**Kick-off: floor track for industrial robots**

Integrators of welding and handling cells ask us for a floor-mounted linear track that carries a six-axis robot along its cell, so that one robot can serve several fixtures. They order from a price list, use robots of several makes, and install with two fitters and site tools. Wearing parts must be ordinary trade items. Plan for 200 tracks a year at a works cost of €12,000, without robot and control cabinet.

- **Load:** 1,000 kg with robot, tool and workpiece; centre of gravity up to 500 mm from the robot's first axis.
- **Motion:** 2,600 mm of working travel at 1.4 m/s and 2 m/s², back and forth without pause. Lost motion at most 0.2 mm.
- **Supply:** 400 V three-phase, motor of 4 kW.
- **Runaway:** if the control loses its position at full speed, the carriage must still stop within the frame.
- **Space:** 5,000 x 1,350 mm of floor. In normal travel nothing may pass the frame's ends. The robot's mounting face lies at most 400 mm above the floor, and nothing of ours rises above 950 mm.
- **Mass:** 1,000 kg, for the usual hoist.
- **Robot base:** eight M16 bolts at (±308, ±218) and (±218, ±308) mm from the first axis; locating sleeves of 22 mm round two diagonally opposite bolts.
- **Robot's own lines:** 28, 14, 12 and 12 mm in diameter, never bent tighter than a radius of 130 mm.
- **Floor:** concrete, up to 15 mm out of level; M24 anchors.
- **People:** the cell is fenced. With the power off, fitters walk on the track (1,000 N on one foot) and lean on what stands on the carriage (250 N).
- **Surroundings:** dry hall, weld spatter and grinding dust. Lubrication needs a hand at most twice a year.

Processes and suppliers are open.

# The design

## What the load asks for

With the load 500 mm to one side and rails 786 mm apart, one rail takes 9,810 x (0.5 + 500/786) = 11.1 kN of it, and 12.5 kN with half the carriage's weight. The other rail is left with almost nothing, and a moving arm can lift it. So the guides must also hold upward, and the bed must be anchored.

About 1,440 kg move: 1,000 of load, an estimated 282 of carriage and the rest as rotor inertia. At 2 m/s² that takes 2,880 N. At 1.4 m/s it holds 0.5 x 1,440 x 1.4² = 1,410 J.

## Layout

| Choice | Taken | Rejected, and why |
|---|---|---|
| Cable chain | between the beams | beside the bed: 158 wide, over feet that project 150, it covers anchors and jack screws |
| Drive | rack and pinion | ball screw: at a lead of 40 it turns at 2,100 rpm; a 40 mm screw over 3.2 m whirls near 750 |
| Motor | upright, in line with its reducer | lying flat: needs a dearer right-angle reducer, and the height limit doesn't demand it |
| Beams | tube with 5 mm walls and bulkheads | 10 mm walls without bulkheads: about 190 kg more |
| End stops | speed check, then two buffers | buffers alone: 1,410 / 150 J = ten at each end |

The carriage runs low over two side beams, its edges under the covers. Its plate lies at 315 to 340 mm above the floor, and the robot's pads end at 347.6.

## A bed that stays straight

Each beam is a 200 x 150 x 5 tube on six feet, 764 apart. With 12.5 kN midway it sinks FL³/48EI = 0.028 mm, so bending isn't the problem. Twist is: the jack screws stand 94 mm outside the rail, which gives 12.5 kN x 94 mm = 1.18 kN m at a foot. Two gussets a foot lead this into the beam, and an 8 mm bulkhead behind each gusset keeps it from bending the walls. Even a single cross member taking it all would see 1,180 N m / 35.1 cm³ = 34 MPa; the tube's shear is 4.

Rails and rack lie on welded bars. After stress relief only these are milled. Stock tube with narrow machined seats serves the cost aim.

Each foot has an M16 jack screw between two studs. An M16 x 110 cap screw is threaded over 44 mm, so a foot can rise about 20 mm from its lowest setting, enough for a floor 15 mm out.

Fitters step on the duct and the side covers too. A heel 60 mm wide would bend a duct of 2 mm sheet to 290 MPa, and yield is 235; in the 3 mm taken it's 130. A side cover's inner edge, 69 mm from its wall, would see about 520 MPa in bare 2 mm sheet. So a 20 mm square bar is welded under each cover, from support to support: 1,000 x 1,057/4 / 1,333 = 198 MPa, even without the sheet's help. It sinks 9 mm at most, and the carriage's edge passes 11 mm below it. With the foot right over a cover's post or end angle, these see 185 and 188 MPa.

## Carriage and guides

Six size 35 ball blocks carry a 25 mm plate. Two pairs straddle the robot by 265 mm each way; the third stands beside the drive. The right-hand spacers bear on a datum shoulder; the left-hand ones float and follow their rail. At the pads' centre line the plate sees 11.1 kN x 175 mm = 1.95 kN m; over 600 mm of its length that is 31 MPa.

## Drive

The pinion has 28 teeth at 10 mm, so 280 mm a turn. With a 10:1 reducer, 3,000 rpm give 1.4 m/s.

| | Needed | Available |
|---|---|---|
| Motor torque on the ramp | 2,880 / 213 = 13.5 N m | 38 N m peak |
| Effective torque, 2.6 m strokes without pause | 13.5 x √(1.4 s / 2.56 s) = 10 N m, before friction | 12.7 N m rated |
| Force, reckoned at the rack | 2,880 N | 2,700 N rated, 8,100 N peak |

At peak the teeth load the pinion with 8.1 kN along the track, 3.1 kN sideways and 2.9 kN of thrust. Where the output shaft's keyway begins, 52.5 mm above the teeth's middle, this bends the 40 mm shaft with √(425² + (164 + 128)²) = 516 N m, or about 96 MPa. Taper roller bearings take the helix's 2.9 kN of thrust.

The reducer stands on a slide plate that two push screws move towards the rack to set the mesh. A cross key takes the 8.1 kN along the track: 8,100 / (2.5 x 88) = 37 MPa.

## Stopping a runaway

A speed check switch acts 205 mm ahead of the buffers. The two check points lie 2,655 mm apart, so the working travel fits between them; moves that go further pass them at 0.6 m/s or less. From 1.4 m/s, 20 ms of delay use 28 mm and 8,100 N stop the mass in 174: 202 in all. Below 0.6 m/s a limit switch cuts the drive 35 mm ahead, and the buffers can take everything: 260 J against 300. But a carriage that speeds up again past the check point would reach the limit switch at √(0.6² + 2 x 2 x 0.17) = 1.0 m/s, with 750 J; how the safety unit holds its speed down up to the buffers must be worked out before release. At the end of its stroke each buffer pushes its end plate with 14 kN. Without power, the 18 N m brake gives about 2.8 m/s², more than the normal ramp.

## Keeping the chain inside the bed

With the chain's last hinge at the carriage's rear edge, the loop would end about 170 mm beyond the end plate at the far stop. So that hinge stands 175 mm ahead of the edge, and a notch of 180 x 55 lets the loop sink into the plate. The chain has 39 links. It lies at a radius near 190, and its stops allow 150; a line 10 mm off its middle still keeps 140.

Power, encoder, signal and earth run in the chain beside the robot's four lines. The first three start at sockets of different sizes and the earth at a screw beside them, under a lift-off duct; all four drop through a hole in the carriage. Metered oil goes in copper tube to the blocks, and to a felt pinion that wipes the rack.

## Materials and processes at 200 a year

| Pieces | Material | Process | What it asks of the shape |
|---|---|---|---|
| Beams, cross members, stringers, cover bars | S235 | sawn, welded | straight cuts, stock sections |
| Rail and rack seats | S235 bar | machined after welding | open ledges with one shoulder |
| Feet, gussets, bulkheads, robot pads | S235 | laser-cut, welded | flat outlines |
| End plates | S355 | laser-cut, drilled | flat |
| Robot plate | S235 | laser-cut, welded, milled on both sides | pockets open to the edge |
| Slide plate | S235 | milled, ground | two parallel faces |
| Covers, duct, brackets | S235 | laser-cut, bent | parallel bends |
| Hood | DC01 | punched walls, laser-cut lid, welded | one bend a half |
| Tread plates | S235 | turret-punched | repeated small tools |
| Felt spindle | 11SMnPb30 | turned | one axis, hexagon bar |

Bought: rails, blocks, rack, pinion, reducer, servo, chain, lubricator, switches and buffers. No piece of our own needs a mould or a full-size die, which also serves the cost aim.

## Assembly and service

1. Weld, stress-relieve, machine and paint the bed; level it on its floor plates.
2. Lay treads, sockets and duct.
3. Press the rails against their shoulders; set, ream and dowel the rack.
4. Slide on the blocks and bolt down the carriage with its underside fitted.
5. Add the end plates, then the drive; set the mesh.
6. Fit lubricator, chain and cables, then hood and covers.

The motor's plugs are reached through a window in the hood, and the oil tank stands in the open.

## Check against the brief

| Target | Verdict |
|---|---|
| 1,000 kg, 500 mm off-centre | met for static load in beams and plate by calculation; the guide blocks' life and a robot's emergency-stop moments to be worked out, then tested |
| Travel 2,600 | met: 3,065 between buffers, 2,965 between software limits |
| 1.4 m/s, 2 m/s², 4 kW, 400 V | met by calculation: √(12.7² - 10²) = 7.8 N m are left for friction; the motor's heat under its hood to be tested |
| Lost motion 0.2 | to be tested; reducer 0.065 + mesh 0.06 = 0.125 mm |
| Runaway | met at full speed by calculation, with only 3 mm to spare at the speed check, but 300 J more in the buffers; to be tested. Open for speeding up past the check |
| Floor 5,000 x 1,350 | met: 4,464 x 1,200 |
| Nothing past the ends | met: at the software limit the loop ends an estimated 37 mm inside the end plate's outer face, and against the buffers 4 to 7 mm; with crushed buffers it passes that face slightly |
| Mounting face 400, height 950 | met: 347.6 and 820, or 367.6 and 840 with the feet fully raised |
| Mass 1,000 kg | missed: an estimated 1,165. Bed (874) and carriage (282) can be lifted separately; will the buyer take the track in these two lifts? |
| Robot base | met: eight M16 at (±308, ±218) and (±218, ±308), a 22 mm sleeve seat in each pad |
| Robot's lines | met in the chain: 140 mm at the tightest; their runs beyond it aren't drawn and must be laid out |
| Floor 15 mm out, M24 anchors | met: the feet rise about 20 mm; anchor holes of 26 |
| 1,000 N step | met on the tread plates: 1,000 x 774/4 / 900 = 215 MPa in a stringer, even with its welded ends taken as hinges; yield is 235. Met by calculation on duct and side covers too: 130 MPa in the duct's top, 198 in a cover's bar |
| 250 N push | met: 106 MPa at the lubricator stand's screws, the highest found |
| Spatter, dust | guides and rack covered; to be tested |
| Wearing parts from the trade | met: rails, blocks, rack, pinion, felt and buffers are bought |
| Lubrication twice a year | 1.5 l tank; consumption to be tested |
| €12,000 | not costed, which must be done before release; served by stock tube, narrow machined seats, the in-line reducer and bought units |
| Two fitters, site tools | not shown: after two lifts, carriage, mesh, chain and covers are fitted on site; to be tried |

Two more weak spots remain. A test finger can still reach both pinions past their guard, so the track relies on the cell's fence. Whoever teaches the robot stands inside that fence, so no track may ship until the guard is closed further, at the rack and round the pinion's hub, and the finger reaches neither pinion; how it then clears the rack, and the drive on its way in, has to be worked out. The model doesn't have this change yet. And the chain bracket's upright stands 500 mm behind the robot's first axis, and the taller hood 575, which the arm's tail and plugs must clear; check this for each make of robot before it's offered.

design.py (build123d, millimetres) builds the pieces and their assembly, and ends with product, the parts list, where each made piece names the folder of its shop programs. Its other words: bodies: what moves as one, the first standing still; joins: how the copies of a body hold; joints: a tree, each at 0 in the pose drawn; stops: copies that meet at the end of a range; loops: pins that close a linkage; couples: gears, screws, belts and cables; cables: drawn only; order: each copy with the way it comes from, and how far; show: about six seconds of the product at work; stands: false if it is held, hung or bolted down; mounted: what a wall, door or bench holds; carries: the load of its use; yearly: how many are made in a year; spec: the ratings, loads, sizes and flows of such a product; drives: what moves each axis; tools: tool points with their payload. Part 1 of 4:

FILE: design.py
"""Floor track that gives an industrial robot its seventh axis: a welded bed on twelve levelling feet
a carriage on two profile rails, driven by a servo through a planetary reducer, pinion and rack."""
import math
from collections import defaultdict, namedtuple

from build123d import *


# ---------------------------------------------------------------- bed
BED_W, INNER_L, MID, BED_LOW, BED_TOP = 900, 4370, 2200, 40, 370
NEAR_END, FAR_END = MID - INNER_L / 2, MID + INNER_L / 2  # the end plates' inner faces
END_T, END_R = 20, 10
END_FACE = NEAR_END - END_T
OPENING_W, OPENING_LOW = 580, 145
END_SCREW_X, END_SCREW_Z = 385, (82, 174)
BUFFER_X, BUFFER_Z, BUFFER_D, BUFFER_L, BUFFER_STUD = 360, 323, 52, 45, 38
BUFFER_JOULES, BUFFER_STROKE, BUFFER_NEWTONS = 150, 25, 14000
COVER_T, COVER_R, COVER_W, COVER_LOW, SEAM_GAP = 2, 4, 70, 168, 1
BEAM_W, BEAM_H, BEAM_WALL, BEAM_R = 150, 200, 5, 10
BEAM_OUT = BED_W / 2 - COVER_T
BEAM_IN, BEAM_X = BEAM_OUT - BEAM_W, BEAM_OUT - BEAM_W / 2
BEAM_TOP, BEAM_Z = BED_LOW + BEAM_H, BED_LOW + BEAM_H / 2
PLUG_T, PLUG_PLAY, PLUG_BEVEL = 20, 0.5, 4
BULKHEAD_T, BULKHEAD_RIM, BULKHEAD_R, BULKHEAD_NOTCH = 8, 32, 25, (14, 8)
# Plug welds hold the bulkheads; they lie under gussets, covers, tread and rail seat
WELD_HOLE, WELD_OUT_Z, WELD_IN_Z, WELD_TOP_X, WELD_LOW_X = 12, (75, 105, 132, 205), (75, 105, 132), (378, 408, 428), (335, 411)
CROSS_W, CROSS_H, CROSS_WALL, CROSS_R, CROSS_TOP = 100, 80, 4, 8, 147
STRINGER_T, STRINGER_H, STRINGER_PITCH = 6, 30, 280

# ---------------------------------------------------------------- feet
FEET, FOOT_PITCH = 6, 764
FOOT_L, FOOT_T, FOOT_X, FOOT_IN, FOOT_OUT = 205, 20, 487, 400, 522
GUSSET_T, GUSSET_H, GUSSET_TOP, GUSSET_TOE, GUSSET_HOLE, GUSSET_HOLE_AT = 12, 105, 14, 3, 20, (32, 25)
FLOOR_T, FLOOR_L, FLOOR_IN, FLOOR_OUT, FLOOR_R = 16, 280, 460, 600, 22
TONGUE_L, TONGUE_IN = 200, 410
ANCHOR_D, ANCHOR_X, ANCHOR_PITCH = 26, 572, 224
STUD_PITCH, STUD_L, JACK_L = 104, 140, 110

# ---------------------------------------------------------------- guides: size 35 profile rail with square blocks
RAIL_X, RAIL_Z, RAIL_W, RAIL_H, RAIL_L, RAIL_PITCH = 393, 254, 34, 29, 4360, 80
RAIL_SINK_D, RAIL_SINK, CAP_T = 14, 12, 3.5
RAIL_FLANK = [(17, 0), (17, 8), (12.5, 12), (12.5, 17), (17, 21.5), (17, 25), (13.5, RAIL_H)]
BLOCK_W, BLOCK_H, BLOCK_LOW, BLOCK_L, BLOCK_BODY, BLOCK_HOLES, BLOCK_PLAY = 70, 55, 7.5, 112, 80, 50, 0.04
NIPPLE_Z, NIPPLE_L = 45.5, 12
SEAT_IN, SEAT_W, SEAT_T, DATUM_CHAMFER = 356, 80, 20, 1
SEAT_OUT = SEAT_IN + SEAT_W
SEAT_JOINT = 2160
CLAMP_X, CLAMP_FIRST, CLAMP_PITCH, CLAMPS, CLAMP_HEAD, CLAMP_THROW = 369, 220, 264, 8, 13, 1

# ---------------------------------------------------------------- rack and pinion: module 3, 10 mm a tooth along the rack
MODULE, TOOTH_PITCH, PRESSURE, BACKLASH = 3, 10, 20, 0.06
HELIX = math.degrees(math.acos(math.pi * MODULE / TOOTH_PITCH))
FLANK = math.atan(math.tan(math.radians(PRESSURE)) / math.cos(math.radians(HELIX)))
PITCH_X, RACK_Z, RACK_SIZE, RACK_START, RACK_LENGTHS = 275, 260, 29, 25, (350, 1000, 1000, 1000, 1000)
RACK_BACK = PITCH_X - MODULE + RACK_SIZE
RACK_HOLE_X, RACK_HOLE_D, RACK_HOLE_PITCH, RACK_SINK_D, RACK_SINK, RACK_DOWEL_EDGE = RACK_BACK - 9, 10, 125, 15, 9, 35
RACK_SEAT_IN, RACK_SEAT_W, RACK_SEAT_T, RACK_SEAT_JOINT = 283, 50, 25, 2250
GUARD_T, GUARD_IN, GUARD_OUT, GUARD_TOP, GUARD_SCREW_X, GUARD_PITCH = 2, 274, 317, 294, 326, 255
GUARDS = 4
GUARD_L, DRIP_L = INNER_L / GUARDS - SEAM_GAP, INNER_L / 2 - SEAM_GAP
DRIP_T, DRIP_LOW, DRIP_TOP, DRIP_SCREW_Z, DRIP_SCREW_Y = 1.5, 152, 229, 220, (100, 625, 1165, 1675, 2150)
PINION_TEETH, PINION_W, HUB_D, HUB_BELOW, HUB_FILLET = 28, 30, 62, 10, 0.8
PINION_Z = RACK_Z + (RACK_SIZE - PINION_W) / 2
FEED = PINION_TEETH * TOOTH_PITCH
DRIVE_X, DRIVE_Y = PITCH_X - FEED / math.tau, 3405
END_WASHER_D, END_WASHER_T = 56, 8
FELT_TEETH, FELT_Y, FELT_BORE = 18, 3295, 12
FELT_X = PITCH_X - FELT_TEETH * TOOTH_PITCH / math.tau
SPINDLE_AF, SPINDLE_THREAD, SPINDLE_RELIEF, SPINDLE_PLAY, OILWAY_D = 19, 15, 3, 0.2, 3

# ---------------------------------------------------------------- covers and floor
SEAMS = (MID - 1050, MID, MID + 1050)
END_COVER_L, MIDDLE_COVER_L = SEAMS[0] - NEAR_END, SEAMS[1] - SEAMS[0]
TOP_SCREW_X, TOP_SCREW_EDGE, SIDE_SCREW_Z, SIDE_SCREW_EDGE = (399, 427), 25, 195, 95
TOP_SLOT_L = 8  # under the screws' heads
COVER_BAR, COVER_BAR_EDGE = 20, 42  # the bar ends short of the cover's posts and angles
POST_T, POST_L, POST_IN, POST_LOW, POST_SCREW_Z = 5, 76, 386, 242, 251
ANGLE_W, ANGLE_H, ANGLE_T, ANGLE_L, ANGLE_SCREW_Z = 40, 25, 5, 48, 354
ANGLE_X, COVER_UNDER = sum(TOP_SCREW_X) / 2, BED_TOP - COVER_T
TREADS, TREAD_PITCH, TREAD_L, TREAD_W, TREAD_T, TREAD_R = 5, 874, 872, 590, 3, 12
LUG_L, LUG_W, LUG_H, LUG_PITCH, LUG_COUNT = 22, 4, 1, 37, (15, 23)  # chequer pattern embossed, not rolled
DIMPLE_D, TREAD_SCREW_EDGE = 14, 30
TREAD_TOP = CROSS_TOP + TREAD_T + LUG_H
CHAIN_X, DUCT_SCREWS = -80, 176
TREAD_SCREW_X = [CHAIN_X + (k - 0.5) * DUCT_SCREWS for k in range(3)]
DUCT_W, DUCT_H, DUCT_T, DUCT_FLANGE, DUCT_L = 146, 51, 3, 27, 1760
SOCKET_W, SOCKET_H, SOCKET_T, SOCKET_X, SOCKET_Y = 92, 46, 6, CHAIN_X + 22, 1490
Socket = namedtuple("Socket", "x d pitch")  # x: how far right of the plate's middle it sits; d, pitch: its panel thread
SOCKETS = {"signal": Socket(-34, 12, 1), "power": Socket(-1, 20, 1.5), "encoder": Socket(32, 16, 1.5)}  # three sizes, so that no plug fits another's socket
BED_EARTH_Y, BED_EARTH_Z, CARRIAGE_EARTH_Y = 60, 180, 3185
FLAG_Y, FLAG_L, FLAG_T, FLAG_X, FLAG_Z, FLAG_SCREW_Z, FLAG_SCREWS = (260, 4180), 60, 4, 255, (208, 235, 277), 217, 30

# ---------------------------------------------------------------- carriage
PLATE_W, PLATE_T, PLATE_LOW, PLATE_R = 860, 25, 315, 10
PLATE_TOP = PLATE_LOW + PLATE_T
LEDGE_X, LEDGE_DROP, BLOCK_SINK_D, BLOCK_SINK = 345, 3, 15, 9
ROBOT_Y, ROBOT_HOLE, FRONT, REAR = 2715, 170, 2310, 3525
PLATE_SEAM_Y, PLATE_SEAM_R, PLATE_SEAM_DEPTH = 3121, 2, 1
BLOCK_Y = (ROBOT_Y - 265, ROBOT_Y + 265, 3445)
# The right-hand spacers stand against datum shoulders; the left-hand ones float, and follow their rail
POCKET_DEPTH, POCKET_L, POCKET_R, POCKET_FLOAT = 2, 96, 6.5, 10
SPACER_W, SPACER_L, SPACER_LIP, SPACER_REBATE = 80, 80, 5, (1, 4)
SPACER_T, SPACER_IN = PLATE_LOW + POCKET_DEPTH - RAIL_Z - BLOCK_H, BLOCK_W / 2 - SPACER_W
DATUM_X = RAIL_X + SPACER_IN + SPACER_REBATE[0]
STRIKER_W, STRIKER_L, STRIKER_H, STRIKER_SCREWS = 50, 20, 20, 26
PAD, PAD_STOCK, PAD_T, PAD_AT, PAD_HOLE, PAD_R = 220, 8, 7.6, 218, 90, 5
SLEEVE_D = 22  # H7, for the robot's locating sleeves; the drill's cone in the plate below is left out
TIE_X, TIE_W, TIE_T = 285, 70, 10
SHORT_TIE_L, TIE_NOTCH_L, TIE_NOTCH_W = 1178, 258, 22
CABLE_HOLE, CABLE_HOLE_AT = 80, (-85, 3240)
LOOP_NOTCH_W, LOOP_NOTCH_DEPTH = 180, 55  # in the rear edge; it takes the chain's loop at the far stop
WELL_X, WELL_L, WELL_R = (122, 304), 146, 30
LINE_HOLE, LINE_HOLE_AT = 14, (-332, 3360)
HOOD_W, HOOD_L, HOOD_T, HOOD_LOW, HOOD_TOP, HOOD_PLAY = 200, 230, 2, 350, 820, 0.5
SLIDE_X, SLIDE_W, SLIDE_L, SLIDE_T, SLIDE_R = 210, HOOD_W - 2 * (HOOD_T + HOOD_PLAY), HOOD_L - 2 * HOOD_T - HOOD_PLAY, 24, 6
DRIVE_SEAT_X, DRIVE_SEAT_Y, DRIVE_SEAT_DEPTH = (86, 314), DRIVE_Y - 116, 1
SLIDE_LOW = PLATE_TOP - DRIVE_SEAT_DEPTH
SLIDE_TOP = SLIDE_LOW + SLIDE_T
SLIDE_KEY_Y, SLIDE_KEY_L, SLIDE_KEYWAY = -93, 100, (120, 12.05, 3.3)
SLIDE_BOLTS, SLIDE_SLOT, CABLE_SLOT_X, CABLE_SLOT = (150, 186), (20, 13.5), 139, (28, 100)
PUSH_X, PUSH_W, PUSH_H, PUSH_L, PUSH_SCREWS, PUSH_BOLTS, PUSH_Z, PUSH_SCREW_L = 98, 20, 40, 120, 60, 96, 355, 35
HOOD_Y, HOOD_H = DRIVE_Y - HOOD_PLAY / 2, HOOD_TOP - HOOD_T - HOOD_LOW
HOOD_SCREW_Z, HOOD_SCREW_PITCH, NOTCH_L, NOTCH_H = 357, 50, 110, 45
SHIM_H, SHIM_HOLE = 11, 6
WINDOW_W, WINDOW_H, WINDOW_Z = 142, 226, 698
LOUVRE_L, LOUVRE_W, LOUVRE_H, LOUVRE_Z, LOUVRE_PITCH, LOUVRES = 100, 16, 6, 563, 44, 6
BRACKET_Y, BRACKET_W, BRACKET_T, BRACKET_FOOT, BRACKET_SHELF = 3220, 206, 5, 70, 105
BRACKET_SCREWS, BRACKET_SCREW_Y = 168, BRACKET_Y - 50
SHELF_NOTCH, SHELF_NOTCH_R, DROP_Y = (176, 70), 8, BRACKET_Y + 30
RIB_T, RIB_W, RIB_H, RIB_PITCH, RIB_NOSE, RIB_CORNER = 5, 52, 85, 126, 6, 8
PUMP_X, PUMP_Y, PUMP_Z, PUMP_SCREW_Z, PUMP_SCREWS = -336, 3460, 533, 562, 100
STAND_T, STAND_R, STAND_L, STAND_H, STAND_FOOT, STAND_SCREW_X = 6, 8, 130, 235, 55, 35
LIMIT_AHEAD, CHECK_AHEAD = 35, 205  # how far ahead of the buffers the limit switch and the speed check switch of each end meet their flag
HANGER_X, HANGER_T, HANGER_L, HANGER_H, HANGER_W, HANGER_SLOT = -235, 3, 206, 70, 40, (22, 12.5)
HANGER_SCREW_X, HANGER_SCREWS, SWITCH_PITCH, SWITCH_Z, SWITCH_L, SWITCH_GAP = 26, 100, CHECK_AHEAD - LIMIT_AHEAD, 262, 55, 2
BOX_AT, BOX_SCREWS, BOX_H, BOX_PORTS = (-140, 3334), 154, 25, (-60, -36, -12, 12, 36, 60)
MANIFOLD_AT, MANIFOLD_SCREWS, MANIFOLD_W, MANIFOLD_PORTS = (30, 3130), 116, 24, (-39, -13, 13, 39)
SHIELD_T, SHIELD_X, SHIELD_FLOOR, SHIELD_Y, SHIELD_CUT_Y = 3, (151, 171, 276), 256, (3254, 3502), 3482  # pinion guard
SHIELD_SCREW_X, SHIELD_SCREW_Y, HUB_SLOT, HUB_SLOT_X, INLET_HOLE = 158.5, (3270, 3320, 3492), (80, 68), 228, 24
SHIELD_END_X, SHIELD_END_TOP, SHIELD_CORNER = 269, 314, 4
BAFFLE_X, BAFFLE_L, BAFFLE_H = 157, 140, 17
CLIP_T, CLIP_WALL, CLIP_FOOT, CLIP_FOOT_T = 12, 5, 14, 4
OIL_D, OIL_LANES, OIL_Z, FEED_Z, LEAD_D, LEAD_LANES = 4, (100, 112), RAIL_Z + NIPPLE_Z, 289, 4.5, (-172, -182)
OIL_DETOUR = (-338, 2550)
OIL_CLIP_Y, LEAD_CLIP_Y, FEED_X, FEED_CLIP_X, FEED_CLIP_Y, MOTOR_CLIP_X, POWER_Z, ENCODER_Z = (2600, 2830, 3020), (2700, 2950, 3200), -350, -225, 3230, 40, 262, 284
TRAVEL = (NEAR_END + BUFFER_L - FRONT, FAR_END - BUFFER_L - REAR)
HANGER_Y = [flag + side * (FLAG_L - LIMIT_AHEAD - CHECK_AHEAD) / 2 - end for flag, side, end in zip(FLAG_Y, (1, -1), TRAVEL)]

# ---------------------------------------------------------------- 4 kW servo in a 130 frame, 10:1 reducer in a 142 frame
MOTOR_NM, MOTOR_PEAK_NM, MOTOR_RPM, EFFICIENCY, PAYLOAD_KG = 12.7, 38, 3000, 0.95, 1000
MOTOR_FRAME, MOTOR_SPIGOT, MOTOR_CIRCLE, MOTOR_SHAFT, MOTOR_FLANGE = 130, 110, 145, 24, 12
REDUCER_FRAME, REDUCER_SPIGOT, REDUCER_CIRCLE, REDUCER_L, REDUCER_FLANGE = 142, 130, 165, 190, 15
SPIGOT_L, SHAFT_D, SHAFT_L, KEY_W, KEY_H, KEY_L, KEY_SEAT, KEYWAY_TO, KEYWAY_R = 30, 40, 82, 12, 8, 70, 5, 23.3, 0.5  # key to DIN 6885
SUN_D, PLANET_D, PLANETS = 12, 48, 3
RING_D = SUN_D + 2 * PLANET_D
RATIO = 1 + RING_D / SUN_D
MOTOR_Z, SHOULDER_Z = SLIDE_TOP + REDUCER_L, SLIDE_TOP - SPIGOT_L
HUB_SCREW = (20, -10, 168)
POWER_PLUG, ENCODER_PLUG = (CABLE_SLOT_X - DRIVE_X, 24, 130), (CABLE_SLOT_X - DRIVE_X, -24, 205)

# ---------------------------------------------------------------- cable chain
LINK, LINK_W, LINK_H, CHEEK_T, PIN_D, LINK_PLAY, LEAF_GAP = 75, 158, 65, 12, 20, 0.2, 0.5
BAR_L, BAR_T, LINK_STOPS = 30, 6, (-2, 29)
LOWER_LINKS, BEND_JOINTS, UPPER_LINKS = 26, 8, 6
LINKS, BEND = LOWER_LINKS + BEND_JOINTS - 1 + UPPER_LINKS, 180 / BEND_JOINTS
CHAIN_FOOT_T, CHAIN_FOOT_PROUD, MOVING_END_L, MOVING_END_SCREWS = 3, 0.5, 90, 104
CHAIN_Y, CHAIN_Z = NEAR_END + DUCT_L + LINK, TREAD_TOP + CHAIN_FOOT_PROUD + LINK_H / 2
Cable = namedtuple("Cable", "lane d")  # lane: how far right of the chain's middle it lies
CABLES = {"signal": Cable(-24, 9), "power": Cable(0, 15), "earth": Cable(13.5, 4), "encoder": Cable(24, 9)}
# The robot brings its own lines. Each has a lane and a clamp as (lane, height, diameter), and runs on over the bracket's shelf to the robot's base
ROBOT_LINES = {"motors": (-48, 0, 28), "feedback": (40, 0, 14), "air": (56, 10, 12), "tool": (56, -10, 12)}
GRIP_W, GRIP_L = 130, 16

# ---------------------------------------------------------------- ISO metric threads and fasteners
COARSE = {4: 0.7, 5: 0.8, 6: 1, 8: 1.25, 10: 1.5, 12: 1.75, 16: 2}
CLEAR = {4: 4.5, 5: 5.5, 6: 6.6, 8: 9, 10: 11, 12: 13.5, 16: 18}
CAP_HEAD = {4: (7, 3), 6: (10, 5), 8: (13, 6), 10: (16, 8), 12: (18, 10), 16: (24, 14)}
BUTTON_HEAD = {4: (7.6, 2.2, 2.5), 5: (9.5, 2.75, 3), 6: (10.5, 3.3, 4)}
NUT = {6: (10, 5.2), 10: (16, 8.4), 12: (18, 10.8), 16: (24, 14.8)}
WASHER = {12: (13, 24, 2.5), 16: (17, 30, 3)}
SERRATED_WASHER, WEDGE_WASHER = (5.3, 10, 0.6), (17, 25.4, 3.4)

UP, DOWN, LEFT, RIGHT, NEAR, FAR = (0, 0, 1), (0, 0, -1), (-1, 0, 0), (1, 0, 0), (0, -1, 0), (0, 1, 0)
ON_BASE = (Align.CENTER, Align.CENTER, Align.MIN)
HANGING = (Align.CENTER, Align.CENTER, Align.MAX)
SIDES = (1, -1)

# kind: "clear", "reamed", "tapped" (right through) or "blind" (tapped to depth, drilled three pitches deeper)
Bore = namedtuple("Bore", "at along d depth kind pitch", defaults=("clear", None))
# section: the middle of the sheet in XZ; the bends run along Y
Fold = namedtuple("Fold", "section t r length")


def row(count, pitch, middle=0):
    return [middle + (k - (count - 1) / 2) * pitch for k in range(count)]


def grid(width, length, x=0, y=0):
    return [(u, v) for u in row(2, width, x) for v in row(2, length, y)]


def on_circle(diameter, x=0, y=0):
    """Four bolts on the diagonals of a square flange."""
    return grid(diameter / math.sqrt(2), diameter / math.sqrt(2), x, y)


def facing(at, way):
    """A place whose z axis points that way."""
    return Location(Plane(at, x_dir=FAR if way[0] else RIGHT, z_dir=way))


def drill(bores):
    """Cuts the bores from the part that is being built."""
    alike = defaultdict(list)
    for bore in bores:
        alike[bore.d, bore.depth, bore.kind].append(facing(bore.at, bore.along))
    for (d, depth, kind), places in alike.items():
        with Locations(*places):
            Cylinder(d / 2, depth, align=ON_BASE, mode=Mode.SUBTRACT)
            if kind == "blind":
                Cylinder((d - COARSE[d]) / 2, depth + 3 * COARSE[d], align=ON_BASE, mode=Mode.SUBTRACT)


def turned(outline, mode=Mode.ADD):
    """Revolves an outline of (radius, z) about Z, into the part that is being built."""
    with BuildSketch(Plane.XZ, mode=Mode.PRIVATE) as half:
        Polygon(*outline, align=None)
    revolve(half.sketch, Axis.Z, mode=mode)


def bent(fold):
    """Adds a strip with its bends to the part that is being built."""
    with BuildSketch(Plane.XZ, mode=Mode.PRIVATE) as section:
        with BuildLine():
            FilletPolyline(*fold.section, radius=fold.r + fold.t / 2)
        trace(line_width=fold.t)
    extrude(section.sketch, fold.length / 2, both=True)


def bent_piece(fold, bores):
    with BuildPart() as piece:
        bent(fold)
        drill(bores)
    return piece.part


# ================================================================ bed weldment
FOOT_Y = row(FEET, FOOT_PITCH, MID)
GUSSET_Y = [y for foot in FOOT_Y for y in row(2, FOOT_L - GUSSET_T - 4, foot)]
TREAD_Y = row(TREADS, TREAD_PITCH, MID)
CROSS_Y = row(TREADS + 1, TREAD_PITCH, MID)
CROSS_Y[0] += 2 * TREAD_SCREW_EDGE
CROSS_Y[-1] -= 2 * TREAD_SCREW_EDGE
END_COVER_Y = (NEAR_END + END_COVER_L / 2, FAR_END - END_COVER_L / 2)
MIDDLE_COVER_Y = row(2, MIDDLE_COVER_L, MID)
SIDE_SCREW_Y = [y for middles, length in ((END_COVER_Y, END_COVER_L), (MIDDLE_COVER_Y, MIDDLE_COVER_L))
                for middle in middles for y in row(3, length / 2 - SIDE_SCREW_EDGE, middle)]
POST_SCREW_Y = [y for seam in SEAMS for y in row(2, 2 * TOP_SCREW_EDGE, seam)]
DRIP_Y = [*DRIP_SCREW_Y, *(2 * MID - y for y in DRIP_SCREW_Y)]
FLAG_SCREW_Y = [y for flag in FLAG_Y for y in row(2, FLAG_SCREWS, flag)]
GUARD_Y, DRIP_STRIP_Y = row(GUARDS, INNER_L / GUARDS, MID), row(2, INNER_L / 2, MID)
GUARD_SCREW_Y = [y for guard in GUARD_Y for y in row(5, GUARD_PITCH, guard)]
RAIL_SCREW_Y = row(RAIL_L // RAIL_PITCH + 1, RAIL_PITCH, MID)
CLAMP_Y = [MID + side * (CLAMP_FIRST + k * CLAMP_PITCH) for side in SIDES for k in range(CLAMPS)]
RAIL_HOLES = [(RAIL_X, 8, RAIL_SCREW_Y), (CLAMP_X, 6, CLAMP_Y)]
RACK_RUNS = [(RACK_START + sum(RACK_LENGTHS[:k]), length) for k, length in enumerate(RACK_LENGTHS)]
RACK_SCREW_Y = [start + (k + 0.5) * RACK_HOLE_PITCH for start, length in RACK_RUNS for k in range(round(length / RACK_HOLE_PITCH))]
RACK_DOWEL_Y = [start + y for start, length in RACK_RUNS for y in (RACK_DOWEL_EDGE, length // RACK_HOLE_PITCH * RACK_HOLE_PITCH - RACK_DOWEL_EDGE)]


def beam_bores(outward, inner_y, inner_z):
    """Tapped holes for the covers outside, and for drip strips or flags inside; plain holes for the bulkheads' plug welds."""
    screws = [Bore((side * BEAM_W / 2, y - MID, z - BEAM_Z), (-side, 0, 0), 5, BEAM_WALL, "tapped")
              for side, places, z in ((outward, SIDE_SCREW_Y, SIDE_SCREW_Z), (-outward, inner_y, inner_z)) for y in places]
    walls = [Bore((side * BEAM_W / 2, y - MID, z - BEAM_Z), (-side, 0, 0), WELD_HOLE, BEAM_WALL)
             for side, heights in ((outward, WELD_OUT_Z), (-outward, WELD_IN_Z)) for z in heights for y in GUSSET_Y]
    flanges = [Bore((outward * (x - BEAM_X), y - MID, side * BEAM_H / 2), (0, 0, -side), WELD_HOLE, BEAM_WALL)
               for side, places in zip(SIDES, (WELD_TOP_X, WELD_LOW_X)) for x in places for y in GUSSET_Y]
    return screws + walls + flanges


RACK_BEAM_BORES = beam_bores(1, DRIP_Y, DRIP_SCREW_Z)
FLAG_BEAM_BORES = beam_bores(-1, FLAG_SCREW_Y, FLAG_SCREW_Z) + [Bore((BEAM_W / 2, BED_EARTH_Y - MID, BED_EARTH_Z - BEAM_Z), LEFT, 5, BEAM_WALL, "tapped")]


def top_bores(side):
    """The rail seat's holes are drilled and tapped after welding, and run on through the beam's top."""
    return [Bore((side * (x - BEAM_X), y - MID, BEAM_H / 2), DOWN, d, BEAM_WALL, "tapped") for x, d, places in RAIL_HOLES for y in places]


def beam(bores):
    with BuildPart() as tube:
        with BuildSketch(Plane.XZ):
            RectangleRounded(BEAM_W, BEAM_H, BEAM_R)
            RectangleRounded(BEAM_W - 2 * BEAM_WALL, BEAM_H - 2 * BEAM_WALL, BEAM_R - BEAM_WALL, mode=Mode.SUBTRACT)
        extrude(amount=INNER_L / 2, both=True)
        drill(bores)
    return tube.part


def make_rack_beam():
    return beam(RACK_BEAM_BORES + top_bores(1))


def make_flag_beam():
    return beam(FLAG_BEAM_BORES + top_bores(-1))


PLUG_W, PLUG_H, PLUG_R = BEAM_W - 2 * (BEAM_WALL + PLUG_PLAY), BEAM_H - 2 * (BEAM_WALL + PLUG_PLAY), BEAM_R - BEAM_WALL
PLUG_BORES = [Bore((END_SCREW_X - BEAM_X, z - BEAM_Z, PLUG_T), DOWN, 16, PLUG_T, "tapped") for z in END_SCREW_Z]


def make_beam_plug(blank=False):
    """Stands flush in the beam's mouth, on its lower wall; the end plate is screwed to it. The bevels take the weld, either way round."""
    with BuildPart() as plug:
        with BuildSketch():
            with Locations((0, -PLUG_PLAY)):
                RectangleRounded(PLUG_W, PLUG_H, PLUG_R)
        extrude(amount=PLUG_T)
        if not blank:
            chamfer(plug.edges().filter_by(Plane.XY), PLUG_BEVEL)
            drill(PLUG_BORES)
    return plug.part


def make_bulkhead():
    """Slid into the beam behind each gusset, so that a foot's moment doesn't bend the walls; the notch clears the rail screws' tap."""
    with BuildPart() as bulkhead:
        with BuildSketch():
            with Locations((0, -PLUG_PLAY)):
                RectangleRounded(PLUG_W, PLUG_H, 2 * PLUG_R)
                RectangleRounded(PLUG_W - 2 * BULKHEAD_RIM, PLUG_H - 2 * BULKHEAD_RIM, BULKHEAD_R, mode=Mode.SUBTRACT)
            with Locations((RAIL_X - BEAM_X, PLUG_H / 2 - PLUG_PLAY)):
                RectangleRounded(BULKHEAD_NOTCH[0], 2 * BULKHEAD_NOTCH[1], BULKHEAD_T / 2, mode=Mode.SUBTRACT)
        extrude(amount=BULKHEAD_T)
    return bulkhead.part


CROSS_BORES = [Bore((x, y, CROSS_H / 2), DOWN, 6, CROSS_WALL, "tapped") for x in TREAD_SCREW_X for y in row(2, 2 * TREAD_SCREW_EDGE)]


def make_cross_member():
    with BuildPart() as tube:
        with BuildSketch(Plane.YZ):
            RectangleRounded(CROSS_W, CROSS_H, CROSS_R)
            RectangleRounded(CROSS_W - 2 * CROSS_WALL, CROSS_H - 2 * CROSS_WALL, CROSS_R - CROSS_WALL, mode=Mode.SUBTRACT)
        extrude(amount=BEAM_IN, both=True)
        drill(CROSS_BORES)
    return tube.part


BAYS = [(near + CROSS_W / 2, far - near - CROSS_W) for near, far in zip(CROSS_Y, CROSS_Y[1:])]
END_BAYS, MIDDLE_BAYS = [BAYS[0], BAYS[-1]], BAYS[1:-1]


def stringer(length):
    """Stands on edge between two cross members, so that the tread plates can be walked on."""
    with BuildPart() as bar:
        Box(STRINGER_T, length, STRINGER_H, align=(Align.CENTER, Align.MIN, Align.CENTER))
    return bar.part


def make_end_stringer():
    return stringer(END_BAYS[0][1])


def make_middle_stringer():
    return stringer(MIDDLE_BAYS[0][1])


# A flat bar along Y from 0, whose inner part is milled down to "level", leaving a datum shoulder at x = "shoulder".
# "zero" is the datum of all seats, in the bar's own axes: the bed's middle, at the rails' level.
Seat = namedtuple("Seat", "length width t shoulder level bores zero")


def rail_seat(start, end):
    level = RAIL_Z - BEAM_TOP
    bores = [Bore((x - SEAT_IN, y - start, level), DOWN, d, level, "tapped")
             for x, d, places in RAIL_HOLES for y in places if start < y < end]
    bores += [Bore((SEAT_W, y - start, POST_SCREW_Z - BEAM_TOP), LEFT, 6, 11, "blind") for y in POST_SCREW_Y if start < y < end]
    return Seat(end - start, SEAT_W, SEAT_T, RAIL_X + RAIL_W / 2 - SEAT_IN, level, bores, (-SEAT_IN, MID - start, level))


def rack_seat(start, end):
    level = RACK_Z - BEAM_TOP
    bores = [Bore((RACK_HOLE_X - RACK_SEAT_IN, y - start, level), DOWN, 8, level, kind)
             for kind, places in (("tapped", RACK_SCREW_Y), ("reamed", RACK_DOWEL_Y)) for y in places if start < y < end]
    bores += [Bore((GUARD_SCREW_X - RACK_SEAT_IN, y - start, RACK_SEAT_T), DOWN, 4, 9, "blind") for y in GUARD_SCREW_Y if start < y < end]
    return Seat(end - start, RACK_SEAT_W, RACK_SEAT_T, RACK_BACK - RACK_SEAT_IN, level, bores, (-RACK_SEAT_IN, MID - start, RAIL_Z - BEAM_TOP))


SHORT_RAIL_SEAT, LONG_RAIL_SEAT = rail_seat(NEAR_END, SEAT_JOINT), rail_seat(SEAT_JOINT, FAR_END)
NEAR_RACK_SEAT, FAR_RACK_SEAT = rack_seat(NEAR_END, RACK_SEAT_JOINT), rack_seat(RACK_SEAT_JOINT, FAR_END)


def seat_bar(seat):
    with BuildPart() as bar:
        Box(seat.width, seat.length, seat.t, align=Align.MIN)
        with Locations((0, 0, seat.level)):
            Box(seat.shoulder, seat.length, seat.t, align=Align.MIN, mode=Mode.SUBTRACT)
        drill(seat.bores)
    return bar.part


def make_short_rail_seat():
    return seat_bar(SHORT_RAIL_SEAT)


def make_long_rail_seat():
    return seat_bar(LONG_RAIL_SEAT)


def make_near_rack_seat():
    return seat_bar(NEAR_RACK_SEAT)


def make_far_rack_seat():
    return seat_bar(FAR_RACK_SEAT)


# ================================================================ feet and end plates
FOOT_BORES = [Bore((0, 0, FOOT_T), DOWN, 16, FOOT_T, "tapped"), *(Bore((0, y, FOOT_T), DOWN, CLEAR[16], FOOT_T) for y in row(2, STUD_PITCH))]


def make_foot_plate(bores=FOOT_BORES):
    with BuildPart() as plate:
        with BuildSketch():
            with Locations(((FOOT_IN + FOOT_OUT) / 2 - FOOT_X, 0)):
                RectangleRounded(FOOT_OUT - FOOT_IN, FOOT_L, 2)
        extrude(amount=FOOT_T)
        drill(bores)
    return plate.part


def make_gusset():
    reach = FOOT_OUT - BEAM_OUT
    with BuildPart() as gusset:
        with BuildSketch() as outline:
            Polygon((0, 0), (reach, 0), (reach, GUSSET_TOE), (GUSSET_TOP, GUSSET_H), (0, GUSSET_H), align=None)
            fillet(outline.vertices().group_by(Axis.Y)[-1].sort_by(Axis.X)[-1], 8)
            with Locations(GUSSET_HOLE_AT):
                Circle(GUSSET_HOLE / 2, mode=Mode.SUBTRACT)
        extrude(amount=GUSSET_T)
    return gusset.part


FLOOR_BORES = [Bore((0, y, FLOOR_T), DOWN, 16, FLOOR_T, "tapped") for y in row(2, STUD_PITCH)]


def make_floor_plate(bores=FLOOR_BORES):
    """The jack screw bears on it; two studs, their nuts at 50 N m, pull the foot down and lock the jack;
    the large holes take the site's anchors."""
    with BuildPart() as plate:
        with BuildSketch() as outline:
            with Locations(((FLOOR_IN + FLOOR_OUT) / 2 - FOOT_X, 0)):
                RectangleRounded(FLOOR_OUT - FLOOR_IN, FLOOR_L, FLOOR_R)
            with Locations(((TONGUE_IN + FLOOR_OUT) / 2 - FOOT_X, 0)):
                RectangleRounded(FLOOR_OUT - TONGUE_IN, TONGUE_L, 10)
            fillet([v for v in outline.vertices() if abs(v.X + FOOT_X - FLOOR_IN) < 0.1 and abs(abs(v.Y) - TONGUE_L / 2) < 0.1], 10)
            with Locations(*((ANCHOR_X - FOOT_X, y) for y in row(2, ANCHOR_PITCH))):
                Circle(ANCHOR_D / 2, mode=Mode.SUBTRACT)
        extrude(amount=FLOOR_T)
        drill(bores)
    return plate.part


END_BORES = [*(Bore((side * x, ANGLE_SCREW_Z - BED_LOW, END_T), DOWN, 5, END_T, "tapped") for side in SIDES for x in TOP_SCREW_X),
             *(Bore((side * BUFFER_X, BUFFER_Z - BED_LOW, END_T), DOWN, CLEAR[12], END_T) for side in SIDES)]


def make_end_plate(bores=END_BORES):
    """Each ear yields at 22 kN on its buffer, 1.5 times the buffer's end force."""
    with BuildPart() as plate:
        with BuildSketch() as outline:
            Rectangle(BED_W, BED_TOP - BED_LOW, align=(Align.CENTER, Align.MIN))
            with Locations((0, OPENING_LOW - BED_LOW)):
                Rectangle(OPENING_W, BED_TOP, align=(Align.CENTER, Align.MIN), mode=Mode.SUBTRACT)
            fillet([v for v in outline.vertices() if abs(v.X) < BEAM_X], END_R)
            fillet([v for v in outline.vertices() if abs(v.X) > BEAM_X], COVER_R + COVER_T)
            with Locations(*((side * END_SCREW_X, z - BED_LOW) for side in SIDES for z in END_SCREW_Z)):
                Circle(CLEAR[16] / 2, mode=Mode.SUBTRACT)
        extrude(amount=END_T)
        drill(bores)
    return plate.part


# ================================================================ covers, floor and duct
def cover_fold(length):
    return Fold([(-COVER_T / 2, COVER_LOW - BED_TOP), (-COVER_T / 2, -COVER_T / 2), (-COVER_W, -COVER_T / 2)], COVER_T, COVER_R, length - SEAM_GAP)


def cover_bores(length):
    return [Bore((0, y, SIDE_SCREW_Z - BED_TOP), LEFT, CLEAR[5], COVER_T) for y in row(3, length / 2 - SIDE_SCREW_EDGE)]


def cover_slots(length):
    return [(x - BED_W / 2, y, 0) for x in TOP_SCREW_X for y in row(2, length - 2 * TOP_SCREW_EDGE)]


def cover(length):
    """The top screws stand in slots, so that the end plate can spring 1 mm under a buffer without dragging the cover."""
    with BuildPart() as sheet:
        bent(cover_fold(length))
        drill(cover_bores(length))
        with BuildSketch():
            with Locations(*cover_slots(length)):
                SlotOverall(TOP_SLOT_L, CLEAR[5], rotation=90)
        extrude(amount=-COVER_T, mode=Mode.SUBTRACT)
    return sheet.part


def make_end_cover():
    return cover(END_COVER_L)


def make_middle_cover():
    return cover(MIDDLE_COVER_L)


def cover_bar(length):
    """Welded under a cover's top, so that the cover can be stepped on between its supports."""
    with BuildPart() as bar:
        Box(COVER_BAR, length - 2 * COVER_BAR_EDGE, COVER_BAR, align=HANGING)
    return bar.part


def make_end_cover_bar():
    return cover_bar(END_COVER_L)


def make_middle_cover_bar():
    return cover_bar(MIDDLE_COVER_L)


POST_FOLD = Fold([(POST_T / 2, POST_LOW - COVER_UNDER), (POST_T / 2, -POST_T / 2), (POST_IN - SEAT_OUT, -POST_T / 2)], POST_T, POST_T, POST_L)
POST_BORES = [bore for y in row(2, 2 * TOP_SCREW_EDGE) for bore in (
    Bore((POST_T, y, POST_SCREW_Z - COVER_UNDER), LEFT, CLEAR[6], POST_T),
    *(Bore((x - SEAT_OUT, y, 0), DOWN, 5, POST_T, "tapped") for x in TOP_SCREW_X))]


def make_cover_post():
    """Carries two covers where they meet."""
    return bent_piece(POST_FOLD, POST_BORES)


ANGLE_BORES = [bore for x in TOP_SCREW_X for bore in (
    Bore((x - ANGLE_X, TOP_SCREW_EDGE, 0), UP, 5, ANGLE_T, "tapped"),
    Bore((x - ANGLE_X, 0, COVER_UNDER - ANGLE_SCREW_Z), FAR, CLEAR[5], ANGLE_T))]


def make_cover_angle():
    """Carries a cover at the end plate."""
    with BuildPart() as angle:
        with BuildSketch(Plane.YZ):
            Rectangle(ANGLE_W, ANGLE_T, align=Align.MIN)
            Rectangle(ANGLE_T, ANGLE_H, align=Align.MIN)
        extrude(amount=ANGLE_L / 2, both=True)
        drill(ANGLE_BORES)
    return angle.part


GUARD_LOW = BEAM_TOP + RACK_SEAT_T
GUARD_RISE = GUARD_TOP - GUARD_LOW - GUARD_T / 2
GUARD_FOLD = Fold([(GUARD_IN - GUARD_OUT, GUARD_RISE), (-GUARD_T / 2, GUARD_RISE), (-GUARD_T / 2, GUARD_T / 2),
                   (RACK_SEAT_IN + RACK_SEAT_W - GUARD_OUT, GUARD_T / 2)], GUARD_T, GUARD_T, GUARD_L)
GUARD_BORES = [Bore((GUARD_SCREW_X - GUARD_OUT, y, GUARD_T), DOWN, CLEAR[4], GUARD_T) for y in row(5, GUARD_PITCH)]


def make_rack_cover():
    return bent_piece(GUARD_FOLD, GUARD_BORES)


def make_drip_strip():
    """Leads the oil that drips off the rack down onto the tread plates."""
    with BuildPart() as strip:
        with BuildSketch():
            with Locations((0, (DRIP_LOW + DRIP_TOP) / 2 - DRIP_SCREW_Z)):
                RectangleRounded(DRIP_L, DRIP_TOP - DRIP_LOW, 2)
            with Locations(*((y - DRIP_STRIP_Y[0], 0) for y in DRIP_SCREW_Y)):
                Circle(CLEAR[5] / 2, mode=Mode.SUBTRACT)
        extrude(amount=DRIP_T)
    return strip.part


DIMPLES = [(x, y) for x in TREAD_SCREW_X for y in row(2, TREAD_PITCH - 2 * TREAD_SCREW_EDGE)]
LUGS = [(x, y, 45 if (i + j) % 2 else 135) for i, x in enumerate(row(LUG_COUNT[0], LUG_PITCH)) for j, y in enumerate(row(LUG_COUNT[1], LUG_PITCH))
        if min(math.dist((x, y), dimple) for dimple in DIMPLES) > LUG_L + LUG_W]


def make_tread_plate():
    """The screws sit on dimples as high as the pattern, so that duct and chain lie level."""
    with BuildPart() as lug:
        with BuildSketch():
            Rectangle(LUG_L + 2 * LUG_H, LUG_W + 2 * LUG_H)
        extrude(amount=LUG_H, taper=45)
    with BuildPart() as plate:
        with BuildSketch():
            RectangleRounded(TREAD_W, TREAD_L, TREAD_R)
        extrude(amount=TREAD_T)
        for z, mode in ((TREAD_T, Mode.ADD), (0, Mode.SUBTRACT)):
            with Locations(*((x, y, z) for x, y in DIMPLES)):
                Cone(DIMPLE_D / 2 + LUG_H, DIMPLE_D / 2, LUG_H, align=ON_BASE, mode=mode)
        drill(Bore((x, y, 0), UP, CLEAR[6], TREAD_T + LUG_H) for x, y in DIMPLES)
        for z, mode in ((TREAD_T, Mode.ADD), (0, Mode.SUBTRACT)):
            with Locations(*(Location((x, y, z), angle) for x, y, angle in LUGS)):
                add(lug.part, mode=mode, clean=False)
    return plate.part


DUCT_Y = NEAR_END + DUCT_L / 2
TREAD_SCREWS = [(x, middle + y) for middle in TREAD_Y for x, y in DIMPLES]
DUCT_SCREW_AT = [(x, y) for x, y in TREAD_SCREWS if x in TREAD_SCREW_X[:2] and y < NEAR_END + DUCT_L]
ANCHOR_SCREW_AT = [(x, y) for x, y in TREAD_SCREWS if x in TREAD_SCREW_X[:2] and NEAR_END + DUCT_L < y < CHAIN_Y]
DUCT_HALF = [(DUCT_W / 2 + DUCT_FLANGE, DUCT_T / 2), ((DUCT_W - DUCT_T) / 2, DUCT_T / 2), ((DUCT_W - DUCT_T) / 2, DUCT_H - DUCT_T / 2)]
DUCT_FOLD = Fold([(-x, z) for x, z in DUCT_HALF] + DUCT_HALF[::-1], DUCT_T, DUCT_T, DUCT_L)
DUCT_BORES = [Bore((x - CHAIN_X, y - DUCT_Y, DUCT_T), DOWN, CLEAR[6], DUCT_T) for x, y in DUCT_SCREW_AT]


def make_duct():
    """A cover, open at both ends, to which nothing is wired: it is lifted off to lay cables and to work the plugs."""
    return bent_piece(DUCT_FOLD, DUCT_BORES)


SOCKET_Z = CROSS_TOP + TREAD_T + SOCKET_H / 2
EARTH_AT, EARTH_LUG_T, BARREL_END, BARREL_D = [(x, -14) for x in row(2, 36, SOCKETS["power"].x)], 0.8, 13, 4.4
SOCKET_BORES = [*(Bore((socket.x, 0, SOCKET_T), DOWN, socket.d, SOCKET_T, "tapped", socket.pitch) for socket in SOCKETS.values()),
                *(Bore((*at, SOCKET_T), DOWN, 5, SOCKET_T, "tapped") for at in EARTH_AT)]


def make_socket_plate(bores=SOCKET_BORES):
    """Stands on the tread between two rows of its pattern, short of the chain's fixed end; a lane of 46 x 48 on its left is free for the robot's lines."""
    with BuildPart() as plate:
        with BuildSketch():
            RectangleRounded(SOCKET_W, SOCKET_H, 3)
        extrude(amount=SOCKET_T)
        drill(bores)
    return plate.part


FLAG_FOLD = Fold([(x, z - FLAG_SCREW_Z) for x, z in ((FLAG_T / 2, FLAG_Z[0]), (FLAG_T / 2, FLAG_Z[1]), (BEAM_IN - FLAG_X - FLAG_T / 2, FLAG_Z[1]),
                                                    (BEAM_IN - FLAG_X - FLAG_T / 2, FLAG_Z[2]))], FLAG_T, FLAG_T, FLAG_L)
FLAG_BORES = [Bore((0, y, 0), RIGHT, CLEAR[5], FLAG_T) for y in row(2, FLAG_SCREWS)]


def make_switch_flag():
    return bent_piece(FLAG_FOLD, FLAG_BORES)


# ================================================================ carriage
BLOCK_AT = [(side * RAIL_X, y) for side in SIDES for y in BLOCK_Y]
BLOCK_SCREW_AT = [hole for x, y in BLOCK_AT for hole in grid(BLOCK_HOLES, BLOCK_HOLES, x, y)]
SLIDE_BOLT_AT = grid(*SLIDE_BOLTS, SLIDE_X, DRIVE_Y)
PUSH_BOLT_AT = [(PUSH_X, y) for y in row(2, PUSH_BOLTS, DRIVE_Y)]
BRACKET_SCREW_AT = [(x, BRACKET_SCREW_Y) for x in row(2, BRACKET_SCREWS, CHAIN_X)]
STAND_SCREW_AT = [(PUMP_X + STAND_SCREW_X, y) for y in row(2, PUMP_SCREWS, PUMP_Y)]
HANGER_SCREW_AT = [(HANGER_X + HANGER_SCREW_X, y) for middle in HANGER_Y for y in row(2, HANGER_SCREWS, middle)]
UNIT_SCREW_AT = [(x, y) for (x, middle), pitch in ((BOX_AT, BOX_SCREWS), (MANIFOLD_AT, MANIFOLD_SCREWS)) for y in row(2, pitch, middle)]
FEED_Y = MANIFOLD_AT[1] + MANIFOLD_PORTS[2]
# a clip: the lines that it holds, as (x, z, diameter) with z above the floor, and its places as (x, y, angle)
Clip = namedtuple("Clip", "lines places")
CLIPS = {
    "Oil clip": Clip([(x - OIL_LANES[0], OIL_Z, OIL_D) for x in OIL_LANES], [(side * OIL_LANES[0], y, 90 - 90 * side) for side in SIDES for y in OIL_CLIP_Y]),
    "Lead clip": Clip([(x - LEAD_LANES[1], SWITCH_Z, LEAD_D) for x in LEAD_LANES[::-1]], [(LEAD_LANES[1], y, 0) for y in LEAD_CLIP_Y]),
    "Feed clip": Clip([(0, FEED_Z, OIL_D)], [(FEED_CLIP_X, FEED_Y, 90), (FEED_X, FEED_CLIP_Y, 0)]),
    "Motor cable clip": Clip([(0, ENCODER_Z, CABLES["encoder"].d), (POWER_PLUG[1] - ENCODER_PLUG[1], POWER_Z, CABLES["power"].d)], [(MOTOR_CLIP_X, DRIVE_Y + ENCODER_PLUG[1], 90)]),
}


def clip_sides(clip):
    (first, _, thin), (last, _, thick) = clip.lines[0], clip.lines[-1]
    return first - thin / 2 - CLIP_WALL, last + thick / 2 + CLIP_WALL


def clip_screws(clip):
    return [x - side * CLIP_FOOT / 2 for x, side in zip(clip_sides(clip), SIDES)]


CLIP_SCREW_AT = [tuple((Location((x, y), angle) * Pos(along, 0)).position)[:2] for clip in CLIPS.values() for x, y, angle in clip.places for along in clip_screws(clip)]

SHIELD_SCREW_AT = [(SHIELD_SCREW_X, y) for y in SHIELD_SCREW_Y]
CARRIAGE_EARTH_AT = (CHAIN_X + CABLES["earth"].lane, CARRIAGE_EARTH_Y)
PAD_HOLES = [(PAD_HOLE, 0), (0, PAD_HOLE)]
ROBOT_BOLT_AT = [(sx * (PAD_AT + x), ROBOT_Y + sy * (PAD_AT + y)) for sx in SIDES for sy in SIDES for x, y in PAD_HOLES]


STRIKER_AT = [(side * BUFFER_X, y) for y in (FRONT + STRIKER_L / 2, REAR - STRIKER_L / 2) for side in SIDES]
STRIKER_SCREW_AT = [(x, y) for middle, y in STRIKER_AT for x in row(2, STRIKER_SCREWS, middle)]
FROM_TOP, FROM_UNDER = (PLATE_T, DOWN), (0, UP)
PLATE_BORES = [Bore((x, y - ROBOT_Y, z), along, *size) for places, (z, along), *size in (
    (BLOCK_SCREW_AT, FROM_UNDER, CLEAR[8], PLATE_T), (ROBOT_BOLT_AT, FROM_TOP, 16, PLATE_T, "tapped"),
    (SLIDE_BOLT_AT, FROM_TOP, 12, PLATE_T, "tapped"), (PUSH_BOLT_AT + BRACKET_SCREW_AT, FROM_TOP, 8, PLATE_T, "tapped"),
    (STAND_SCREW_AT, FROM_TOP, 6, 14, "blind"), (HANGER_SCREW_AT + SHIELD_SCREW_AT + [CARRIAGE_EARTH_AT], FROM_UNDER, 5, 12, "blind"),
    (UNIT_SCREW_AT + CLIP_SCREW_AT, FROM_UNDER, 4, 12, "blind"), (STRIKER_SCREW_AT, FROM_UNDER, 8, 12, "blind"),
    ([(FELT_X, FELT_Y)], FROM_UNDER, 12, PLATE_T, "tapped"), ([LINE_HOLE_AT], FROM_TOP, LINE_HOLE, PLATE_T)) for x, y in places]
PLATE_SINKS = [Bore((x, y - ROBOT_Y, PLATE_T - LEDGE_DROP), DOWN, BLOCK_SINK_D, BLOCK_SINK) for x, y in BLOCK_SCREW_AT]
POCKET_WALLS = {1: DATUM_X, -1: DATUM_X - POCKET_FLOAT}
SLIDE_KEY_AT = (SLIDE_X, DRIVE_Y + SLIDE_KEY_Y)


def make_robot_plate(blank=False):
    """The origin lies under the robot's first axis. The six block seats and the drive's seat are milled after welding, and stay bare."""
    with BuildPart() as plate:
        with BuildSketch() as outline:
            with Locations((0, (FRONT + REAR) / 2 - ROBOT_Y)):
                Rectangle(PLATE_W, REAR - FRONT)
            with Locations((CHAIN_X, REAR - ROBOT_Y)):
                Rectangle(LOOP_NOTCH_W, 2 * LOOP_NOTCH_DEPTH, mode=Mode.SUBTRACT)
            fillet(outline.vertices(), PLATE_R)
            Circle(ROBOT_HOLE / 2, mode=Mode.SUBTRACT)
            with Locations((CABLE_HOLE_AT[0], CABLE_HOLE_AT[1] - ROBOT_Y)):
                Circle(CABLE_HOLE / 2, mode=Mode.SUBTRACT)
            with Locations((sum(WELL_X) / 2, DRIVE_Y - ROBOT_Y)):
                RectangleRounded(WELL_X[1] - WELL_X[0], WELL_L, WELL_R, mode=Mode.SUBTRACT)
        extrude(amount=PLATE_T)
        if not blank:
            with BuildSketch():
                with Locations(*((side * (wall + PLATE_W / 2), y - ROBOT_Y) for side, wall in POCKET_WALLS.items() for y in BLOCK_Y)):
                    RectangleRounded(PLATE_W, POCKET_L, POCKET_R)
            extrude(amount=POCKET_DEPTH, mode=Mode.SUBTRACT)
            with Locations(*((side * (LEDGE_X + PLATE_W / 2), 0, PLATE_T) for side in SIDES)):
                Box(PLATE_W, 2 * (REAR - FRONT), LEDGE_DROP, align=HANGING, mode=Mode.SUBTRACT)
            with BuildSketch(Plane.XY.offset(PLATE_T)):
                with Locations((DRIVE_SEAT_X[0], DRIVE_SEAT_Y - ROBOT_Y)):
                    RectangleRounded(DRIVE_SEAT_X[1] - DRIVE_SEAT_X[0], 2 * SLIDE_L, POCKET_R, align=Align.MIN)
            extrude(amount=-DRIVE_SEAT_DEPTH, mode=Mode.SUBTRACT)
            with BuildSketch(Plane.XY.offset(SLIDE_LOW - PLATE_LOW)):
                with Locations((SLIDE_KEY_AT[0], SLIDE_KEY_AT[1] - ROBOT_Y)):
                    SlotOverall(SLIDE_KEY_L, KEY_W)
            extrude(amount=-KEY_SEAT, mode=Mode.SUBTRACT)
            with Locations(facing((0, PLATE_SEAM_Y - ROBOT_Y, PLATE_T + PLATE_SEAM_R - PLATE_SEAM_DEPTH), RIGHT)):
                Cylinder(PLATE_SEAM_R, PLATE_W, mode=Mode.SUBTRACT)
            drill(PLATE_BORES + PLATE_SINKS)
    return plate.part


PAD_BORES = [Bore((*PAD_HOLES[0], PAD_T), DOWN, SLEEVE_D, PAD_T, "reamed"), Bore((*PAD_HOLES[1], PAD_T), DOWN, 16, PAD_T, "tapped")]


def make_robot_pad(bores=PAD_BORES):
    """One of its bolts stands in the seat of a locating sleeve; the robot takes two opposite seats, whichever way it faces."""
    with BuildPart() as pad:
        with BuildSketch():
            RectangleRounded(PAD, PAD, PAD_R)
        extrude(amount=PAD_T)
        drill(bores)
    return pad.part


def make_long_tie_bar():
    """Welded under the carriage plate, along its whole length."""
    with BuildPart() as bar:
        Box(TIE_W, REAR - FRONT, TIE_T, align=(Align.CENTER, Align.MIN, Align.MIN))
    return bar.part


TIE_BORES = [Bore((x - TIE_X, y - FRONT, TIE_T), DOWN, 12, TIE_T, "tapped") for x, y in SLIDE_BOLT_AT if x > DRIVE_X and y < DRIVE_Y]


def make_short_tie_bar(bores=TIE_BORES):
    """Its narrow end passes the pinions, and closes the gap over the rack cover against fingers."""
    with BuildPart() as bar:
        with BuildSketch():
            Rectangle(TIE_W, SHORT_TIE_L, align=(Align.CENTER, Align.MIN))
            with Locations((-TIE_W / 2, SHORT_TIE_L)):
                RectangleRounded(2 * TIE_NOTCH_W, 2 * TIE_NOTCH_L, TIE_T, mode=Mode.SUBTRACT)
        extrude(amount=TIE_T)
        drill(bores)
    return bar.part


SPACER_BORES = [Bore((x, y, SPACER_T), DOWN, CLEAR[8], SPACER_T) for x, y in grid(BLOCK_HOLES, BLOCK_HOLES)]


def make_block_spacer():
    """Ground as a set of six. Its lip is the block's shoulder, and its rebate meets the carriage's."""
    with BuildPart() as spacer:
        with Locations((SPACER_IN, 0, 0)):
            Box(SPACER_W, SPACER_L, SPACER_T, align=(Align.MIN, Align.CENTER, Align.MIN))
            Box(SPACER_W - BLOCK_W, SPACER_L, SPACER_LIP, align=(Align.MIN, Align.CENTER, Align.MAX))
        with Locations((SPACER_IN, 0, SPACER_T)):
            Box(SPACER_REBATE[0], SPACER_L, SPACER_REBATE[1], align=(Align.MIN, Align.CENTER, Align.MAX), mode=Mode.SUBTRACT)
        drill(SPACER_BORES)
    return spacer.part


STRIKER_BORES = [Bore((x, 0, 0), DOWN, CLEAR[8], STRIKER_H) for x in row(2, STRIKER_SCREWS)]


def make_striker():
    """Flush with the carriage's edge, it takes the lower part of the buffer's face, and keeps that off the blocks' wipers."""
    with BuildPart() as striker:
        Box(STRIKER_W, STRIKER_L, STRIKER_H, align=HANGING)
        drill(STRIKER_BORES)
    return striker.part


SLIDE_AXIS, SLIDE_SINK_D, SLIDE_SINK, LEAD_IN = DRIVE_X - SLIDE_X, 18, 11, 1
SLIDE_BORES = [bore for x, y in on_circle(REDUCER_CIRCLE, SLIDE_AXIS) for bore in (Bore((x, y, 0), UP, CLEAR[10], SLIDE_T), Bore((x, y, 0), UP, SLIDE_SINK_D, SLIDE_SINK))]
SLIDE_EYE_BORES = [Bore((0, y, SLIDE_T), DOWN, 8, SLIDE_T, "tapped") for y in row(2, SLIDE_BOLTS[1])]  # for lifting eyes
SLIDE_EDGE_BORES = [Bore((x, side * SLIDE_L / 2, HOOD_SCREW_Z - SLIDE_LOW), (0, -side, 0), 4, 9, "blind") for side in SIDES for x in row(3, HOOD_SCREW_PITCH)]


def make_slide_plate(blank=False, stock=0):
    """Carries the reducer by its spigot; it slides along a key to set the mesh, and the key takes the thrust."""
    with BuildPart() as plate:
        with BuildSketch():
            RectangleRounded(SLIDE_W, SLIDE_L, SLIDE_R)
            with Locations((SLIDE_AXIS, 0)):
                Circle(REDUCER_SPIGOT / 2 - stock, mode=Mode.SUBTRACT)
            with Locations((CABLE_SLOT_X - SLIDE_X, 0)):
                SlotOverall(*CABLE_SLOT[::-1], rotation=90, mode=Mode.SUBTRACT)
        extrude(amount=SLIDE_T)
        if not blank:
            chamfer(plate.edges().filter_by(GeomType.CIRCLE).group_by(Axis.Z)[-1].sort_by(SortBy.RADIUS)[-1], LEAD_IN)
            with BuildSketch():
                with GridLocations(*SLIDE_BOLTS, 2, 2):
                    SlotOverall(*SLIDE_SLOT)
            extrude(amount=SLIDE_T, mode=Mode.SUBTRACT)
            with BuildSketch():
                with Locations((0, SLIDE_KEY_Y)):
                    SlotOverall(*SLIDE_KEYWAY[:2])
            extrude(amount=SLIDE_KEYWAY[2], mode=Mode.SUBTRACT)
            drill(SLIDE_BORES + SLIDE_EYE_BORES + SLIDE_EDGE_BORES)
    return plate.part


PUSH_BORES = [*(Bore((0, y, PUSH_H / 2), DOWN, CLEAR[8], PUSH_H) for y in row(2, PUSH_BOLTS)),
              *(Bore((-PUSH_W / 2, y, PUSH_Z - SLIDE_LOW - PUSH_H / 2), RIGHT, 10, PUSH_W, "tapped") for y in row(2, PUSH_SCREWS))]


def make_push_block():
    with BuildPart() as block:
        Box(PUSH_W, PUSH_L, PUSH_H)
        drill(PUSH_BORES)
    return block.part
